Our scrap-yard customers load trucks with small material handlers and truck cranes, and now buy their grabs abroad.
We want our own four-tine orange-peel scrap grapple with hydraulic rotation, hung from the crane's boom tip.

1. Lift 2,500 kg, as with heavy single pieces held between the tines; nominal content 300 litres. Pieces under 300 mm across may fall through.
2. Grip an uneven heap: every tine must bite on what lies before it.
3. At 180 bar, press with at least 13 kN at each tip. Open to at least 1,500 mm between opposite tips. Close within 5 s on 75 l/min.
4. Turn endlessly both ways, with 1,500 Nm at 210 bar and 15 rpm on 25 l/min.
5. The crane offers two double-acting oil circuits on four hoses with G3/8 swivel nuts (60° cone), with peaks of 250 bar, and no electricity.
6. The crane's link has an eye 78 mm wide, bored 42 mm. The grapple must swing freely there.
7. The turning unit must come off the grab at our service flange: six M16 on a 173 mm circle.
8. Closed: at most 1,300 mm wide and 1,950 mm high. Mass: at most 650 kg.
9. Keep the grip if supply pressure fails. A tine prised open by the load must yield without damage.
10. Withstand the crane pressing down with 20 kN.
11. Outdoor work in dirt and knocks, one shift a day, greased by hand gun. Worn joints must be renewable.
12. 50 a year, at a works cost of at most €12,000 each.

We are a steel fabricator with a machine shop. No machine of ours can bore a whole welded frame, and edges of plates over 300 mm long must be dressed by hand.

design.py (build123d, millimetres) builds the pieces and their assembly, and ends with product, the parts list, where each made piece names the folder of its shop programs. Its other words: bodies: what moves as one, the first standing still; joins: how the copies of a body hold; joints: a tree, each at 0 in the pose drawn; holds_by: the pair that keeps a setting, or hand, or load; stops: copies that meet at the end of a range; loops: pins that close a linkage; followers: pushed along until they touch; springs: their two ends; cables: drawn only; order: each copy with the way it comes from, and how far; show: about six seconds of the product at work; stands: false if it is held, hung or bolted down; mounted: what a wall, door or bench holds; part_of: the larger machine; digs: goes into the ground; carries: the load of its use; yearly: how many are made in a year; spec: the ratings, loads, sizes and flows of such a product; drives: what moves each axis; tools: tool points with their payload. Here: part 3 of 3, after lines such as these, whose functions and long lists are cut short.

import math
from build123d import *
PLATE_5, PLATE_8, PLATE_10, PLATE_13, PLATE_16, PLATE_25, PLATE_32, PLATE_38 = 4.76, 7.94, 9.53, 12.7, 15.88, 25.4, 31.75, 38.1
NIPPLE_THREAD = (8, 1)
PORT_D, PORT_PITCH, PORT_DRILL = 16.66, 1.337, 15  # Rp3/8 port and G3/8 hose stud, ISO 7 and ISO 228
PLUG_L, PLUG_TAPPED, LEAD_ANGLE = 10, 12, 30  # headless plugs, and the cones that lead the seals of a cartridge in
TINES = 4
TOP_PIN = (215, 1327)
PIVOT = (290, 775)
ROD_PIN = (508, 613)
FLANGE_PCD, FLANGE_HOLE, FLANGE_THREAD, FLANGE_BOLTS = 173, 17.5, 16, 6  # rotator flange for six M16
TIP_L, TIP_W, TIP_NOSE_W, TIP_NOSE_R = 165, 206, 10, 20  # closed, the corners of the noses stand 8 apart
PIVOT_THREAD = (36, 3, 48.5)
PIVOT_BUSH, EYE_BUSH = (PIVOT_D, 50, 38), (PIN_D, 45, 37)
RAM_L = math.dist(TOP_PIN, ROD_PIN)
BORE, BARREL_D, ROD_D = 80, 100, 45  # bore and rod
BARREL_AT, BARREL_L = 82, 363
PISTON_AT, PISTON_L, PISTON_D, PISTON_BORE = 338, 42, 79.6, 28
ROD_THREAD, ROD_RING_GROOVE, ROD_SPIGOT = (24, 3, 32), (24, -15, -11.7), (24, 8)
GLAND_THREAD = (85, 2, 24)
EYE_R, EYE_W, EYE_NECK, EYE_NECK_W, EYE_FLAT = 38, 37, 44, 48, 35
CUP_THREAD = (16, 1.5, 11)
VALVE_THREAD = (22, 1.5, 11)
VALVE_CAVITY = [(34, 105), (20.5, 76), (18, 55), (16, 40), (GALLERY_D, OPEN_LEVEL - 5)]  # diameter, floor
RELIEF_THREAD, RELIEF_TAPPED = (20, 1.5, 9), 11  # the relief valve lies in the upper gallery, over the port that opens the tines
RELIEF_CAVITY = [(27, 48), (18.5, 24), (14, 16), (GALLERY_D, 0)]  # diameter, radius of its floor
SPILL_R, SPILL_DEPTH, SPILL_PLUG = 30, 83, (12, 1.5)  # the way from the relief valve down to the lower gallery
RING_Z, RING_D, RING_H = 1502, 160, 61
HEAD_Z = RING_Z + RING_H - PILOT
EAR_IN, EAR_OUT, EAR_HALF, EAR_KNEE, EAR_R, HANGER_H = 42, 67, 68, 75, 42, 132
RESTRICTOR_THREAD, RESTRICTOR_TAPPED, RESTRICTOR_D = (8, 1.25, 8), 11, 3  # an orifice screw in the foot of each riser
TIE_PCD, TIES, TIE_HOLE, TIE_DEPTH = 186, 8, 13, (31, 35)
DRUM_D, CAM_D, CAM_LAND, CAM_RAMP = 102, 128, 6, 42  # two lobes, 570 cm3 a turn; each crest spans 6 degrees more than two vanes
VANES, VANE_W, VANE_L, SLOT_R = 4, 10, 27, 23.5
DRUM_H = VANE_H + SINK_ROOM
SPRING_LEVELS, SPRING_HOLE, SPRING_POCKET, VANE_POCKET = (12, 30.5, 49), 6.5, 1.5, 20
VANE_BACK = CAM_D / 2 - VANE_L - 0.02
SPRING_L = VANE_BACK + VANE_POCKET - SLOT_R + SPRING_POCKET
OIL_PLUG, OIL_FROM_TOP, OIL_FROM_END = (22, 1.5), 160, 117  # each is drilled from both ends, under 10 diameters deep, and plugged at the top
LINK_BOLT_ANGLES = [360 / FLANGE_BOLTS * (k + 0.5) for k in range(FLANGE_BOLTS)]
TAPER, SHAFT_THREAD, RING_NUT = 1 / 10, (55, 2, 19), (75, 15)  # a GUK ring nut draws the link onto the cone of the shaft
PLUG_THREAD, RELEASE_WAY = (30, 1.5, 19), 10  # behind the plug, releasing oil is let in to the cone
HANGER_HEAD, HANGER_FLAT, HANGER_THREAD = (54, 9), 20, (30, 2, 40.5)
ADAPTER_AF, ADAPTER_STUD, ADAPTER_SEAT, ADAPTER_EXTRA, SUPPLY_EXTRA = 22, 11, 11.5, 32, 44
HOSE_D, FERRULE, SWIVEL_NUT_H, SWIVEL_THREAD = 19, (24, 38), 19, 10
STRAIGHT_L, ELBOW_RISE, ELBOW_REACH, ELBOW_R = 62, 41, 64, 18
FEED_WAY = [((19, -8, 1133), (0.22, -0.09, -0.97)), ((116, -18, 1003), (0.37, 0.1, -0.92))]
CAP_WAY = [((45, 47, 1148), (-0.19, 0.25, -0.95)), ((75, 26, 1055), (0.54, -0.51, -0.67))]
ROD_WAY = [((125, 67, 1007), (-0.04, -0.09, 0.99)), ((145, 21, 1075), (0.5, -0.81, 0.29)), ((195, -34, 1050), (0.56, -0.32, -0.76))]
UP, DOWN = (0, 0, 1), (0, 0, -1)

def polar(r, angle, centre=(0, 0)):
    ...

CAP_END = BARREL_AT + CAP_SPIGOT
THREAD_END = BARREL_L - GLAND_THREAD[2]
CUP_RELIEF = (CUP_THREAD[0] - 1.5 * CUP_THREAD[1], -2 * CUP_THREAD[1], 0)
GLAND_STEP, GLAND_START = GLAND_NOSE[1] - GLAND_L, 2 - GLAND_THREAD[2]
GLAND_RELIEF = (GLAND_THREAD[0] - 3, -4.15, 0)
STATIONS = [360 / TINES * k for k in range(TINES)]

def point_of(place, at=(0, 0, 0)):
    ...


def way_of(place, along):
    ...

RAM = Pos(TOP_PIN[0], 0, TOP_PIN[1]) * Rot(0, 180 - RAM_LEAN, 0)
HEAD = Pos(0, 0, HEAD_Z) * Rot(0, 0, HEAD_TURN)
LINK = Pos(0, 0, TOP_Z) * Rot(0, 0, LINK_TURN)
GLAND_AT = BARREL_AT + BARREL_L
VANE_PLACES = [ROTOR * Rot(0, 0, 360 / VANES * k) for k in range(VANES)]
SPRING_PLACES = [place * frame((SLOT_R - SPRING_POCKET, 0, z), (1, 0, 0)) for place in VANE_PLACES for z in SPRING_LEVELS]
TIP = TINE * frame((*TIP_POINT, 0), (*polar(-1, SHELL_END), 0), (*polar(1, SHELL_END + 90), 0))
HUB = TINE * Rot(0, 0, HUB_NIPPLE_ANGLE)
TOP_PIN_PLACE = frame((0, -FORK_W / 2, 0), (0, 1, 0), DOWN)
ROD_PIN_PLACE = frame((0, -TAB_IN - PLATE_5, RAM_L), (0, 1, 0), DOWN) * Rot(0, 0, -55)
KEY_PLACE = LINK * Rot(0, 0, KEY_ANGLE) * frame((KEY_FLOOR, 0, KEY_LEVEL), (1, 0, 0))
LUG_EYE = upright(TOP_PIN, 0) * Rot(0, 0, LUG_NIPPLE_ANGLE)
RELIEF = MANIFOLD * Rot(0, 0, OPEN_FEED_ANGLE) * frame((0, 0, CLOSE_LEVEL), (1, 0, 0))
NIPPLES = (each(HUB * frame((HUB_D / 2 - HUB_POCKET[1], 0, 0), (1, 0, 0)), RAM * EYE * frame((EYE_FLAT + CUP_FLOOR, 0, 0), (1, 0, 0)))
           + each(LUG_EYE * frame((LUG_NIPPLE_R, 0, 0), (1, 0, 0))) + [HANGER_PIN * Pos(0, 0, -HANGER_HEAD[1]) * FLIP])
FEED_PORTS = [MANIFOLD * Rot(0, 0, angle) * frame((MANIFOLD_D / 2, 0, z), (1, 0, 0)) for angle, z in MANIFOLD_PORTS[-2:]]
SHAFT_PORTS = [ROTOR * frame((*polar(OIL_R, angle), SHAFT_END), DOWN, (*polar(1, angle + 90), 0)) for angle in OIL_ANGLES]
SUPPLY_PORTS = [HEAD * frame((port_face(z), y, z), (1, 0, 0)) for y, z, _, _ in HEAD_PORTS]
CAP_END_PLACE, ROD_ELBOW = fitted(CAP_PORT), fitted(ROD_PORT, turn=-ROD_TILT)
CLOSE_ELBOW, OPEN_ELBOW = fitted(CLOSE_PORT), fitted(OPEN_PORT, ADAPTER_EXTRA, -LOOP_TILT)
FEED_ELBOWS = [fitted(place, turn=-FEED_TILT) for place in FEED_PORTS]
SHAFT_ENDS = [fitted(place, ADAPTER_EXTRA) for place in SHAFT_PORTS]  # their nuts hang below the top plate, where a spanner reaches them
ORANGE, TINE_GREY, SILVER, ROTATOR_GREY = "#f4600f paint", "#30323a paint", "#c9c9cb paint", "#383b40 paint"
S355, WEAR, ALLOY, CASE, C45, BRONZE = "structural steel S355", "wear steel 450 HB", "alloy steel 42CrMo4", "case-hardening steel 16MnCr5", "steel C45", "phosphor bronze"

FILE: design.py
BAR, RELIEF_BAR = 180, 250  # working pressure of the tines, and the setting of the relief valve, which all parts bear; the rotator works at 210
RAM_PUSH = BAR / 10 * math.pi * BORE**2 / 4
LEVER = math.dist(PIVOT, ROD_PIN)
SPAN, STROKE = math.dist(PIVOT, TOP_PIN), PISTON_AT - CAP_END
SHUT_ANGLE, OPEN_ANGLE = (math.degrees(math.acos((SPAN**2 + LEVER**2 - ram**2) / (2 * SPAN * LEVER))) for ram in (RAM_L, RAM_L - STROKE))
OPENING = round(SHUT_ANGLE - OPEN_ANGLE, 2)  # a tine swings 65 degrees
PAYLOAD_KG, TIP_FORCE = 2500, 13000
NUMBERS = range(1, TINES + 1)


def made(material, finish, *names, **more):
    return {name: {"folder": name.lower().replace(" ", "_"), "material": material, "finish": finish, **more} for name in names}


def bought(name, material, finish, grams, *threads, **more):
    return {"bought": name, "material": material, "finish": finish, "grams": grams, **({"threads": list(threads)} if threads else {}), **more}


def thread(male, d, pitch, z0, z1):
    return {"male": male, "d": d, "pitch": pitch, "from": [0, 0, z0], "to": [0, 0, z1]}


def seal(name, grams):
    return bought(name, "TPU", "black", grams)


def guide_ring(size, grams):
    return bought(f"split guide ring {size}, phenolic fabric", "phenolic laminate", "brown", grams, flexible=True)


PORT_STUD = thread(True, PORT_D, PORT_PITCH, 0, -ADAPTER_STUD)


def adapter_entry(name, grams, extra):
    seat = ADAPTER_SEAT + extra
    return bought(name, "zinc steel", "zinc steel", grams, PORT_STUD, thread(True, PORT_D, PORT_PITCH, seat - 2, seat + SWIVEL_THREAD))


def copies(name, count):
    return [f"{name}-{k + 1}" for k in range(count)]


def of(n, *names):
    """The copies of tine n, for pieces of which it has one."""
    return [f"{name}-{n}" for name in names]


def two(n, *names):
    """The copies of tine n, for pieces of which it has two."""
    return [f"{name}-{2 * n - k}" for name in names for k in (1, 0)]


def station(n):
    return Rot(0, 0, STATIONS[n - 1])


def way(n, r, t, z):
    """A point or direction in the plane of tine n: outward, sideways, up."""
    return point_of(station(n), (r, t, z))


def ram_way(n, x, y, z):
    return way_of(station(n) * RAM, (x, y, z))


def put(names, toward=None, travel=0, **more):
    return {"put": [names] if isinstance(names, str) else names, **({"from": list(toward), "travel": travel} if toward else {}), **more}


def sprung(names):
    return put(names, in_place="opened")  # seals are folded or stretched into their grooves, and only the split guide rings are opened


def joins_of(n):
    ribs, cheeks, tabs = two(n, "Rib"), of(n, "Right cheek", "Left cheek"), two(n, "Guard tab")
    spine, shell, web = of(n, "Spine", "Shell", "Lug web")
    welds = [(rib, other) for rib in ribs for other in ("Lower plate-1", "Top plate-1", web)] + list(zip(ribs, two(n, "Pivot boss")))  # MAG fillet welds, with legs of 8 on shells, caps and rod eyes, of 4 at port bosses and guard tabs, and of 10 elsewhere
    welds += [(web, "Top plate-1"), (web, f"Lug-{n}"), ("Top plate-1", f"Lug-{n}"), (ribs[1], f"Lock bar-{n}")]  # the lug is welded on both faces of its web
    welds += [(spine, other) for other in (f"Hub-{n}", shell, *cheeks, *two(n, "Lower gusset"))] + list(zip(cheeks, two(n, "Upper gusset")))
    welds += [(shell, other) for other in (f"Wear tip-{n}", *cheeks, *two(n, "Upper gusset", "Lower gusset"))]
    welds += [of(n, "Barrel", "Fork cap"), of(n, "Barrel", "Port boss"), of(n, "Rod", "Rod eye")] + [(f"Guard tube-{n}", tab) for tab in tabs]
    presses = [(bush, f"Hub-{n}") for bush in two(n, "Pivot bush")] + [(f"Eye bush-{TINES + n}", f"Lug-{n}"), of(n, "Eye bush", "Rod eye")]
    presses += [(bush, f"Fork cap-{n}") for bush in two(n, "Fork bush")] + list(zip(two(TINES + n, "Fork bush"), cheeks))
    return [[*pair, "weld"] for pair in welds] + [[*pair, "press"] for pair in presses]


def bodies_of(n):
    return {
        f"tine {n}": of(n, "Spine", "Hub", "Shell", "Wear tip", "Left cheek", "Right cheek") + two(n, "Upper gusset", "Lower gusset", "Pivot bush") + two(n, "Grease nipple")[:1] + two(TINES + n, "Fork bush"),
        f"barrel {n}": of(n, "Fork cap", "Barrel", "Port boss", "Gland", "Gland O-ring", "Back-up ring", "Rod guide ring", "Rod seal", "Rod wiper", "Top pin", "Pin washer", "Hose end")
        + two(n, "Fork bush") + [f"Split pin-{2 * n - 1}", f"Adapter-{3 * n - 2}", f"Adapter-{3 * n - 1}", f"Hose elbow-{3 * n - 2}"],
        f"rod {n}": of(n, "Rod", "Rod eye", "Eye bush", "Nipple guard", "Piston", "Piston guide ring", "Piston O-ring", "Piston nut", "Guard tube", "Rod pin") + two(n, "Piston seal", "Guard tab")
        + [f"{name}-{2 * n}" for name in ("Grease nipple", "Split pin")]}


def cage_copies(n):
    return (of(n, "Lug web", "Lug", "Lock bar", "Pivot pin", "Pivot nut", "Long adapter") + two(n, "Rib", "Pivot boss")
            + [f"Eye bush-{TINES + n}", f"Grease nipple-{2 * TINES + n}", f"Adapter-{3 * n}", f"Hose elbow-{3 * n - 1}", f"Hose elbow-{3 * n}"])


def joints_of(n):
    top, axis = way(n, TOP_PIN[0], 0, TOP_PIN[1]), way(n, 0, -1, 0)
    return [{"name": f"tine {n}", "type": "hinge", "on": "cage", "moves": f"tine {n}", "at": way(n, PIVOT[0], 0, PIVOT[1]), "axis": axis, "range": [0, OPENING]},
            {"name": f"barrel {n}", "type": "hinge", "on": "cage", "moves": f"barrel {n}", "at": top, "axis": axis, "range": [0, 15]},
            {"name": f"ram {n}", "type": "slide", "on": f"barrel {n}", "moves": f"rod {n}", "at": point_of(station(n) * RAM, (0, 0, GLAND_AT)), "axis": ram_way(n, 0, 0, -1), "range": [0, STROKE]}]


def mouth(body, place, elbow=True):
    """Where a hose leaves its ferrule, and which way."""
    at, along = ((ELBOW_REACH, 0, ELBOW_RISE), (1, 0, 0)) if elbow else ((0, 0, STRAIGHT_L), UP)
    return [body, point_of(place, at), way_of(place, along)]


def hose(n, start, route, end):
    bends = [["cage", way(n, *at), way(n, *along)] for at, along in route]
    return {"d": HOSE_D, "finish": "black rubber", "through": [start, *bends, [end[0], end[1], [-v for v in end[2]]]]}


def hoses_of(n):
    at = station(n)
    return [hose(n, mouth(f"barrel {n}", at * CAP_END_PLACE, False), CAP_WAY, mouth("cage", at * CLOSE_ELBOW)),
            hose(n, mouth("cage", at * OPEN_ELBOW), ROD_WAY, mouth(f"barrel {n}", at * ROD_ELBOW))]


def feed_hose(k, n):
    return hose(n, mouth("cage", SHAFT_ENDS[k], False), FEED_WAY, mouth("cage", FEED_ELBOWS[k]))


def cage_steps():
    steps = [put("Lower plate-1"), put("Manifold pad-1", UP, 40)]
    for n in NUMBERS:
        for k, side in ((2 * n - 1, 1), (2 * n, -1)):
            rib = [put(f"Rib-{k}"), put(f"Pivot boss-{k}", way(n, 0, -side, 0), 40)] + [put(f"Lock bar-{n}", way(n, 0, -1, 0), 30)] * (side < 0)
            steps += [{"group": f"rib {k}", "steps": rib}, put(f"@rib {k}", way(n, 1, 0, 0), 150)]
        steps += [put("Top plate-1", way(1, -1, 0, 0), 300)] * (n == 1)
    for n in NUMBERS:
        steps += [put(f"Lug web-{n}", UP, 130), put(f"Lug-{n}", way(n, 1, 0, 0), 120)]
    return steps

def tine_steps(n):
    steps = [put(f"Spine-{n}"), put(f"Hub-{n}", way(n, 0, 1, 0), 80), put(f"Shell-{n}", way(n, -1, 0, 0), 600), put(f"Wear tip-{n}", way(n, -1, 0, 1), 350)]
    for names in (of(n, "Right cheek", "Left cheek"), two(n, "Upper gusset"), two(n, "Lower gusset")):
        steps += [put(name, way(n, 1, side, 0), 350) for name, side in zip(names, (1, -1))]
    steps += [put(name, way(n, 0, side, 0), 60) for name, side in zip(two(n, "Pivot bush") + two(TINES + n, "Fork bush"), (1, -1, 1, -1))]
    return [{"group": f"tine {n}", "steps": steps + [put(f"Grease nipple-{2 * n - 1}", way_of(station(n) * HUB, (1, 0, 0)), 30)]},
            put(f"@tine {n}", way(n, 1, 0, 0), 600), put(f"Pivot pin-{n}", way(n, 0, -1, 0), 220), put(f"Pivot nut-{n}", way(n, 0, 1, 0), 70)]


def cylinder_steps(n):
    up, down, inward, outward, side = ram_way(n, 0, 0, -1), ram_way(n, 0, 0, 1), ram_way(n, 1, 0, 0), ram_way(n, -1, 0, 0), way(n, 0, 1, 0)
    other_side = way(n, 0, -1, 0)
    barrel = [put(f"Barrel-{n}"), put(f"Fork cap-{n}", up, 40), put(f"Port boss-{n}", inward, 30),
              *[put(name, way_in, 60) for name, way_in in zip(two(n, "Fork bush"), (side, other_side))]]
    gland = [put(f"Gland-{n}"), sprung(of(n, "Rod guide ring", "Rod seal", "Rod wiper", "Gland O-ring")), sprung(f"Back-up ring-{n}")]
    piston = [put(f"Piston-{n}"), sprung(two(n, "Piston seal") + of(n, "Piston guide ring"))]
    guard = [put(f"Guard tube-{n}"), put(two(n, "Guard tab"), down, 30)]
    cylinder = [put(f"Rod-{n}"), put(f"Rod eye-{n}", down, 30), put(f"Eye bush-{n}", side, 60),
                {"group": f"gland {n}", "steps": gland}, put(f"@gland {n}", up, 170), sprung(f"Piston O-ring-{n}"),
                {"group": f"piston {n}", "steps": piston}, put(f"@piston {n}", up, 90), put(f"Piston nut-{n}", up, 50),
                {"group": f"barrel {n}", "steps": barrel}, put(f"@barrel {n}", up, 170), {"group": f"guard {n}", "steps": guard}, put(f"@guard {n}", down, 470),
                put(f"Nipple guard-{n}", outward, 40), put(f"Grease nipple-{2 * n}", outward, 40), put([f"Adapter-{3 * n - 2}", f"Adapter-{3 * n - 1}"], inward, 30), put([f"Hose end-{n}", f"Hose elbow-{3 * n - 2}"], inward, 30)]
    pins = [put(of(n, "Top pin", "Rod pin"), other_side, 130), put(f"Pin washer-{n}", side, 30),
            *[put(name, way_of(station(n) * RAM * pin, (1, 0, 0)), 70) for name, pin in zip(two(n, "Split pin"), (TOP_PIN_PLACE, ROD_PIN_PLACE))]]
    return [{"group": f"cylinder {n}", "steps": cylinder}, put(f"@cylinder {n}", outward, 400), *pins]


def rotator_steps():
    """The shaft washer of the bearing is pressed on at the bench. A band clamp holds the vanes flush with the drum until the cam ring comes down and pushes it off."""
    along_pin = way_of(HEAD, (1, 0, 0))
    rotor = [put("Rotor-1"), put(copies("Shaft plug", 2), UP, 30), put("Thrust ring-1", DOWN, 160), put("Bearing shaft washer-1", DOWN, 160), put("Thrust washer-1", UP, 90)]
    for k, place in enumerate(VANE_PLACES):
        rotor += [put(copies("Vane spring", 3 * k + 3)[-3:], way_of(place, (1, 0, 0)), 50), put(f"Vane-{k + 1}", way_of(place, (1, 0, 0)), 50)]
    ring = [put("Cam ring-1"), put(copies("Dowel", 2), UP, 80), put("Cam ring seal-2", UP, 30)]
    head = [put("Rotator head-1"), put(copies("Restrictor", 2), DOWN, 30), sprung(copies("Swivel seal", 3))]
    return [put("Rotator housing-1"), sprung(["Swivel seal-4", "Shaft wiper-1"]), put("Cam ring seal-1", UP, 30), put(["Bearing housing washer-1", "Bearing balls-1"], UP, 60),
            {"group": "rotor", "steps": rotor}, put("@rotor", UP, 160), {"group": "ring", "steps": ring}, put("@ring", UP, 160),
            {"group": "head", "steps": head}, put("@head", UP, 110), put(copies("Tie screw", TIES - 2), DOWN, 240),
            put("Hose guard-1", along_pin, 150), put(copies("Guard screw", 2), DOWN, 280), put(copies("Guard nut", 2), UP, 160), put(copies("Supply adapter", len(SUPPLY_PORTS)), along_pin, 130),
            put(copies("Port cap", len(SUPPLY_PORTS)), along_pin, 60), put("Hanger sleeve-1", UP, 90), put("Hanger pin-1", way_of(HEAD, (-1, 0, 0)), 230), put("Hanger nut-1", along_pin, 160),
            put(HANGER_NIPPLE, way_of(HEAD, (-1, 0, 0)), 40), put("Key-1", way_of(KEY_PLACE, UP), 110)]


def through_cage(off_axis=(0, 0, 0)):
    """Down from the top plate, and out between two pairs of ribs."""
    return [[0, 0, -180], *[[-v for v in off_axis]] * any(off_axis), [-250, -250, 0]]


def manifold_steps():
    block = [put("Manifold base-1"), put("Manifold body-1", UP, 30), put("Check valve-1", UP, 90), put("Manifold plug-1", UP, 30)]
    steps = [{"group": "manifold", "steps": block}, put("@manifold", path=[[0, 0, 70], [-250, -250, 0]])]
    for n in NUMBERS:
        steps += [put(f"Manifold screw-{n}", path=[[0, 0, 60], way(n, 300, 300, 0)])]
    for n in NUMBERS:
        steps += [put([f"Adapter-{3 * n}", f"Long adapter-{n}"], way(n, 1, 0, 0), 330), put(f"Hose elbow-{3 * n - 1}", way(n, 1, 0, 0), 330), put(f"Hose elbow-{3 * n}", way(n, 1, 0, 0), 330)]
    for k, place in enumerate(FEED_PORTS, 3 * TINES + 1):
        steps += [put(f"Adapter-{k}", way_of(place, UP), 300), put(f"Hose elbow-{k}", way_of(place, UP), 300)]
    return steps + [put("Relief valve-1", way_of(RELIEF, UP), 300)]


SHAFT_ADAPTERS, SHAFT_HOSE_ENDS = copies("Long adapter", 6)[-2:], copies("Hose end", 6)[-2:]
HANGER_NIPPLE = f"Grease nipple-{len(NIPPLES)}"
BEARING_NAME = "thrust ball bearing 51213, 65 x 100 x 27"
HOSE_NAME = "crimped end for hydraulic hose DN10, G 3/8 swivel nut, 330 bar"

product = {
    "name": "Hydraulic rotating orange-peel scrap grapple, four tines, 300 l",
    "yearly": 50,
    "pieces": {
        **made(S355, ORANGE, "Top plate", "Lower plate", "Rib", "Pivot boss", "Lug web", "Lug", "Lock bar", "Manifold pad"),
        **made(S355, TINE_GREY, "Hub", "Left cheek", "Right cheek", "Upper gusset", "Lower gusset"),
        **made(WEAR, TINE_GREY, "Spine", "Shell", "Wear tip"),
        **made(ALLOY, ORANGE, "Pivot pin"),
        **made(ALLOY, "zinc steel", "Top pin", "Rod pin"),
        **made(CASE, "ground steel", "Pivot bush", "Eye bush", "Fork bush"),
        **made(S355, SILVER, "Fork cap", "Port boss", "Guard tube", "Guard tab"),
        **made(S355, SILVER, "Rod eye", threads=[{**thread(False, *CUP_THREAD[:2], 0, 0), "from": [EYE_FLAT, 0, 0], "to": [EYE_BUSH[1] / 2, 0, 0]}]),
        **made(S355, SILVER, "Nipple guard", threads=[thread(True, *CUP_THREAD[:2], CUP_RELIEF[1], -CUP_THREAD[2])]),
        **made(S355, SILVER, "Barrel", threads=[thread(False, *GLAND_THREAD[:2], THREAD_END, BARREL_L)]),
        **made(C45, "zinc steel", "Gland", threads=[thread(True, *GLAND_THREAD[:2], GLAND_START, GLAND_RELIEF[1])]),
        **made(ALLOY, "chrome", "Rod"),
        **made(C45, "bright steel", "Piston"),
        **made(S355, ROTATOR_GREY, "Manifold body", "Manifold base"),
        **made("ductile iron", ROTATOR_GREY, "Rotator head", "Hose guard", "Rotator housing"),
        **made(C45, ROTATOR_GREY, "Lower link"),
        **made(WEAR, ROTATOR_GREY, "Cam ring"),
        **made(ALLOY, ROTATOR_GREY, "Hanger pin"),
        **made(ALLOY, "ground steel", "Rotor", "Thrust ring"),
        **made(BRONZE, "bronze", "Thrust washer"),
        **made(CASE, "blackened steel", "Hanger sleeve"),
        **made("tool steel O1", "ground steel", "Vane"),
        **made("spring steel", "bright steel", "Vane spring"),
        "Bearing housing washer": bought(BEARING_NAME, "bearing steel 100Cr6", "ground steel", 265),
        "Bearing balls": bought(BEARING_NAME, "bearing steel 100Cr6", "bright steel", 185),
        "Bearing shaft washer": bought(BEARING_NAME, "bearing steel 100Cr6", "ground steel", 275),
        "Check valve": bought("pilot-operated check valve cartridge M22x1.5 with its seals, pilot ratio 3:1, 350 bar, 75 l/min", "steel", "zinc steel", 140,
                              thread(True, *VALVE_THREAD[:2], VALVE_CAVITY[0][1], VALVE_CAVITY[0][1] - VALVE_THREAD[2])),
        "Relief valve": bought("direct-acting relief valve cartridge M20x1.5 with its seals, vented spring chamber, set to 250 bar whatever the back pressure, 60 l/min", "steel", "zinc steel", 130,
                               thread(True, *RELIEF_THREAD[:2], RELIEF_CAVITY[0][1], RELIEF_CAVITY[0][1] - RELIEF_THREAD[2])),
        "Manifold plug": bought("headless hydraulic plug M12x1.5 with its sealing ring, hexagon socket 6, 400 bar", "steel", "blackened steel", 7, thread(True, *SPILL_PLUG, 0, -PLUG_L)),
        "Shaft plug": bought("headless hydraulic plug M22x1.5 with its sealing ring, hexagon socket 10, 400 bar", "steel", "blackened steel", 25, thread(True, *OIL_PLUG, 0, -PLUG_L)),
        "Restrictor": bought("orifice screw M8 x 8, bore 3, hexagon socket 4", "steel", "blackened steel", 2.3, thread(True, *RESTRICTOR_THREAD[:2], 0, RESTRICTOR_THREAD[2])),
        "Adapter": adapter_entry("hydraulic adapter R 3/8 to G 3/8, 400 bar", 50, 0),
        "Long adapter": adapter_entry("long hydraulic adapter R 3/8 to G 3/8, 400 bar", 140, ADAPTER_EXTRA),
        "Supply adapter": {**adapter_entry("extra long hydraulic adapter R 3/8 to G 3/8, 400 bar", 170, SUPPLY_EXTRA), "finish": ROTATOR_GREY},  # for the hoses of the crane
        "Port cap": bought("screw-on dust cap G 3/8", "HDPE", "black plastic", 4, thread(False, PORT_D, PORT_PITCH, 0, SWIVEL_THREAD)),
        "Hose end": bought("straight " + HOSE_NAME, "zinc steel", "zinc steel", 100, thread(False, PORT_D, PORT_PITCH, 0, SWIVEL_THREAD)),
        "Hose elbow": bought("90 degree " + HOSE_NAME, "zinc steel", "zinc steel", 130, thread(False, PORT_D, PORT_PITCH, 0, SWIVEL_THREAD)),
        "Piston seal": seal("U-cup piston seal 70 x 80 x 7, polyurethane, 400 bar", 8),
        "Rod seal": seal("U-cup rod seal 45 x 55 x 7, polyurethane, 400 bar", 5),
        "Rod wiper": seal("wiper ring 45 x 53 x 5, polyurethane", 3),
        "Shaft wiper": seal("wiper ring 63 x 71 x 5, polyurethane", 4),
        # The fourth closes the room of the bearing, which stands at about half the motor's pressure.
        "Swivel seal": seal("rotary swivel seal for a groove of 63 x 70.5 x 3.2, polyurethane, 300 bar at 0.2 m/s", 2.5),
        "Back-up ring": bought("split back-up ring 74.4 x 80 x 1.4, PTFE", "PTFE", "white", 2, flexible=True),
        "Piston guide ring": guide_ring("77 x 80 x 9.7", 4),
        "Rod guide ring": guide_ring("45 x 48 x 24.7", 7),
        "Piston O-ring": {"bought": "ORING 24x2.5", "material": "rubber NBR"},
        "Gland O-ring": {"bought": "ORING 74x3.5", "material": "rubber NBR"},
        "Cam ring seal": {"bought": "ORING 150x2", "material": "rubber NBR"},
        "Grease nipple": bought("cone-head grease nipple M8x1, short thread", "zinc steel", "zinc steel", 4.4, thread(True, *NIPPLE_THREAD, -5.5, 0)),
        "Split pin": bought("opened split pin ISO1234 6.3 x 50, in 35 mm pin, zinc-plated steel", "mild steel", "zinc steel", 14, set=True),
        "Pin washer": bought("washer 36 x 60 x 4 for a 35 mm pin, zinc-plated steel", "mild steel", "zinc steel", 57),
        "Pivot nut": bought("nylon-insert lock nut DIN 985 M36x3, class 8", "steel", ORANGE, 420, thread(False, *PIVOT_THREAD[:2], 0, 28)),
        "Hanger nut": bought("nylon-insert lock nut DIN 985 M30x2, class 8", "steel", ROTATOR_GREY, 240, thread(False, *HANGER_THREAD[:2], 0, 23)),
        "Ring nut": bought("nylon-insert slotted ring nut GUK M55x2", "steel", "zinc steel", 190, thread(False, *SHAFT_THREAD[:2], 0, 11)),
        "Screw plug": bought("screw plug DIN908 M30x1.5, steel, hexagon socket 17", "mild steel S235", ROTATOR_GREY, 100, thread(True, *PLUG_THREAD[:2], -2.25, -16)),
        "Key": bought("parallel key DIN6885 A 18 x 11 x 50, steel C45", C45, "bright steel", 71),
        "Dowel": bought("hardened dowel pin 8 m6 x 80, steel, ISO 8734", "hardened steel, 60 HRC", "ground steel", 31.5),
        # Cap screws and guard nuts are of class 12, flange bolts of class 10.9. The tie screws are drawn up to 60 kN each, against 320 kN in all from oil and payload.
        # Glands, nipple guards, flange bolts and all screws and plugs without a lock nut go in with thread-locking compound, the taper studs with thread sealant.
        "Piston nut": bought("nylon-insert lock nut ISO 7040 M24, full height, class 10", "steel", "zinc steel", 125, thread(False, *ROD_THREAD[:2], 0, 20.2)),
        "Tie screw": {"bought": "ISO4762 M12x130", "finish": "blackened steel"},
        "Guard screw": {"bought": "ISO4762 M12x170", "finish": "blackened steel"},
        "Guard nut": {"bought": "ISO4032 M12", "finish": "blackened steel"},
        "Clamp screw": {"bought": "ISO4762 M20x60", "finish": "blackened steel"},
        "Flange bolt": {"bought": "ISO4017 M16x60", "finish": "blackened steel"},
        "Manifold screw": {"bought": "ISO4762 M10x20", "finish": "blackened steel"},
    },
    "bodies": {
        "hanger": ["Hanger sleeve-1"],
        "head": of(1, "Rotator head", "Hanger pin", "Hanger nut", "Hose guard", "Cam ring", "Rotator housing", "Shaft wiper", "Bearing housing washer") + [HANGER_NIPPLE] + copies("Port cap", len(SUPPLY_PORTS))
        + copies("Swivel seal", 4) + copies("Restrictor", 2) + copies("Cam ring seal", 2) + copies("Dowel", 2) + copies("Tie screw", TIES - 2) + copies("Guard screw", 2) + copies("Guard nut", 2) + copies("Supply adapter", len(SUPPLY_PORTS)),
        # The balls of the bearing go round at half the speed of the cage
        "cage": of(1, "Top plate", "Lower plate", "Manifold pad", "Manifold base", "Manifold body", "Check valve", "Relief valve", "Manifold plug", "Rotor", "Thrust ring", "Thrust washer",
                   "Bearing shaft washer", "Bearing balls", "Lower link", "Key", "Clamp screw", "Screw plug", "Ring nut") + copies("Shaft plug", 2)
        + [name for n in NUMBERS for name in cage_copies(n)] + copies("Manifold screw", 4) + copies("Flange bolt", FLANGE_BOLTS)
        + copies("Vane spring", len(SPRING_PLACES)) + copies("Adapter", 14)[-2:] + copies("Hose elbow", 14)[-2:] + SHAFT_ADAPTERS + SHAFT_HOSE_ENDS,
        **{f"vane {k + 1}": [f"Vane-{k + 1}"] for k in range(VANES)},
        **{name: members for n in NUMBERS for name, members in bodies_of(n).items()},
    },
    "joins": [["Manifold pad-1", "Lower plate-1", "weld"], ["Manifold body-1", "Manifold base-1", "weld"], ["Bearing shaft washer-1", "Rotor-1", "press"],  # on a k6 seat
              ["Thrust washer-1", "Rotor-1", "press"], *[[dowel, "Cam ring-1", "press"] for dowel in copies("Dowel", 2)], *[join for n in NUMBERS for join in joins_of(n)]],
    "joints": [
        # The crane's link, which is no part of the grapple, meets the head and ends the swing at about 80 degrees each way
        {"name": "swing", "type": "hinge", "on": "hanger", "moves": "head", "at": [0, 0, HEAD_Z + HANGER_H], "axis": way_of(HEAD, (1, 0, 0)), "holds_by": "load"},
        # The ball bearing carries the hanging load, and the bronze washer a push of 20 kN with 4.5 MPa. The hardened journals run in ground iron bores, 135 apart.
        # The hanger passes no moment, so they only take the side force at its pin: 10 kN there gives them 7 MPa.
        {"name": "rotation", "type": "hinge", "on": "head", "moves": "cage", "at": [0, 0, RING_Z], "axis": list(UP)},
        *[{"name": f"vane {k + 1}", "type": "slide", "on": "cage", "moves": f"vane {k + 1}", "at": point_of(place, (VANE_BACK, 0, DRUM_H / 2)), "axis": way_of(place, (1, 0, 0)),
           "range": [(DRUM_D - CAM_D) / 2 - 0.3, 0.1]} for k, place in enumerate(VANE_PLACES)],
        *[joint for n in NUMBERS for joint in joints_of(n)],
    ],
    "loops": [{"between": [f"rod {n}", f"tine {n}"], "at": way(n, ROD_PIN[0], 0, ROD_PIN[1]), "axis": way(n, 0, 1, 0)} for n in NUMBERS],
    # Both stops lie inside the cylinder, so a tine that has run to its end loads neither pins nor cage.
    "stops": [stop for n in NUMBERS for stop in ({"joint": f"ram {n}", "at": 0, "between": of(n, "Piston", "Gland")}, {"joint": f"ram {n}", "at": STROKE, "between": of(n, "Piston", "Fork cap")})],
    # Oil is alike at tip and root of a vane on a ramp, so its springs, 15 to 27 N, are all that the ramp has to overcome.
    "followers": [{"joint": f"vane {k + 1}", "between": [f"Vane-{k + 1}", "Cam ring-1"], "toward": 1} for k in range(VANES)],
    "springs": [{"copy": f"Vane spring-{k + 1}", "from": ["cage", point_of(place)], "to": [f"vane {k // len(SPRING_LEVELS) + 1}", point_of(place, (0, 0, SPRING_L))]} for k, place in enumerate(SPRING_PLACES)],
    # The vane motor gives 1915 N m at 210 bar at every angle. The 14 l/min that it leaks cost 160 of these in the restrictors, lips and ramps 65, seals and bearings 90: it is rated at 1500, and 1780 at 250 bar.
    # The closed valves of the carrier and the check valve hold each drive.
    # A cylinder pushes 90 kN on an arm of 140 (closed) to 269 (open): 16 to 30 kN at the tip.
    "drives": [{"joint": "rotation", "by": ["Cam ring-1", "Rotor-1"], "rated": 1500, "peak": 1780, "speed": 90, "brake": False},
               *[{"joint": f"ram {n}", "by": of(n, "Barrel", "Piston"), "rated": round(RAM_PUSH, -3), "peak": round(RAM_PUSH * RELIEF_BAR / BAR, -3), "speed": 62, "brake": False} for n in NUMBERS]],
    "tools": [{"on": f"Wear tip-{n}", "at": point_of(station(n) * TIP, (TIP_L / 2, 0, PLATE_16)), "payload_kg": PAYLOAD_KG / TINES} for n in NUMBERS],
    # Supply: oil only, from two double-acting valves of the carrier, whose centre position and lockout are the stop. There are no wires, boards or sensors.
    # Turning, 210 bar and up to 25 l/min, of which 15 rpm take 9: the two outer ports of the head, risers, restrictors, the channels of the cam ring, the vane chambers.
    # Closing, 180 bar and 75 l/min: lower middle port, ring chamber, shaft bore, feed hose, check valve, upper gallery, four hoses to the fork caps.
    # Opening, 180 bar and 50 l/min: upper middle port, ring chamber, shaft bore, feed hose, lower gallery and pilot of the check valve, four hoses to the rod sides.
    # Overload, 250 bar: upper gallery, relief valve, lower gallery, rod sides; what these can't take pilots the check valve open and goes to the port relief of the carrier.
    "cables": [feed_hose(0, 4), feed_hose(1, 2), *[line for n in NUMBERS for line in hoses_of(n)]],
    # Cage and tines are welded in jigs, on mandrels through their bores; their forks are then drilled in line, and they are painted. Each hose comes with both its ends crimped on
    "order": [
        *cage_steps(), *[put(f"Eye bush-{TINES + n}", way(n, 0, 1, 0), 110) for n in NUMBERS],
        *[put(f"Grease nipple-{2 * TINES + n}", way_of(station(n) * LUG_EYE, (1, 0, 0)), 40) for n in NUMBERS],
        put("Lower link-1", UP, 40), *[put(name, path=through_cage(way_of(LINK, (*polar(FLANGE_PCD / 2, a), 0)))) for name, a in zip(copies("Flange bolt", FLANGE_BOLTS), LINK_BOLT_ANGLES)],
        {"group": "rotator", "steps": rotator_steps()}, put("@rotator", UP, 110), put("Ring nut-1", path=through_cage()),
        put("Clamp screw-1", way_of(KEY_PLACE, UP), 90), put("Screw plug-1", way_of(LINK, (1, 0, 0)), 40),
        put(SHAFT_ADAPTERS, path=through_cage()), put(SHAFT_HOSE_ENDS, path=through_cage()), *manifold_steps(),
        *[step for n in NUMBERS for step in tine_steps(n)], *[step for n in NUMBERS for step in cylinder_steps(n)],
    ],
    "show": [{"move": {f"ram {n}": STROKE for n in NUMBERS}, "seconds": 2}, {"move": {"rotation": 90}, "seconds": 1.2}, {"move": {f"ram {n}": 0 for n in NUMBERS}, "seconds": 2},
             {"move": {"rotation": 180, "swing": 8}, "seconds": 1.2}, {"move": {"rotation": 360, "swing": 0}, "seconds": 1.6}],
    "carries": [{"on": copies("Shell", TINES), "newtons": PAYLOAD_KG * 9.81}],
    "stands": False,
    "mounted": ["Hanger sleeve-1"],
    "part_of": "truck crane or material handler",
    "digs": [name for n in NUMBERS for name in of(n, "Wear tip", "Shell", "Spine") + two(n, "Lower gusset")],
    "spec": {
        "grams": 530000,
        "size": [1140, 1140, 1734],
        "mates": [["Top plate-1", f"PCD {FLANGE_PCD}"], ["Rotator head-1", "G3/8"]],
        "work": [{"drive": f"ram {n}", "by": "fluid", "out": f"tine {n}", "travel": OPENING, "newtons": TIP_FORCE * PIVOT[1], "rated": round(RAM_PUSH, -3)} for n in NUMBERS],
        "loads": [{"in": name, "bar": RELIEF_BAR} for name in ("Barrel-1", "Manifold body-1", "Cam ring-1")],
        "flows": [{"of": "hydraulic oil", "bar": BAR, "in": point_of(supply, (0, 0, 5)), "out": point_of(shaft, (0, 0, 5)), "bore": 6} for supply, shaft in zip(SUPPLY_PORTS, SHAFT_PORTS)],
    },
}
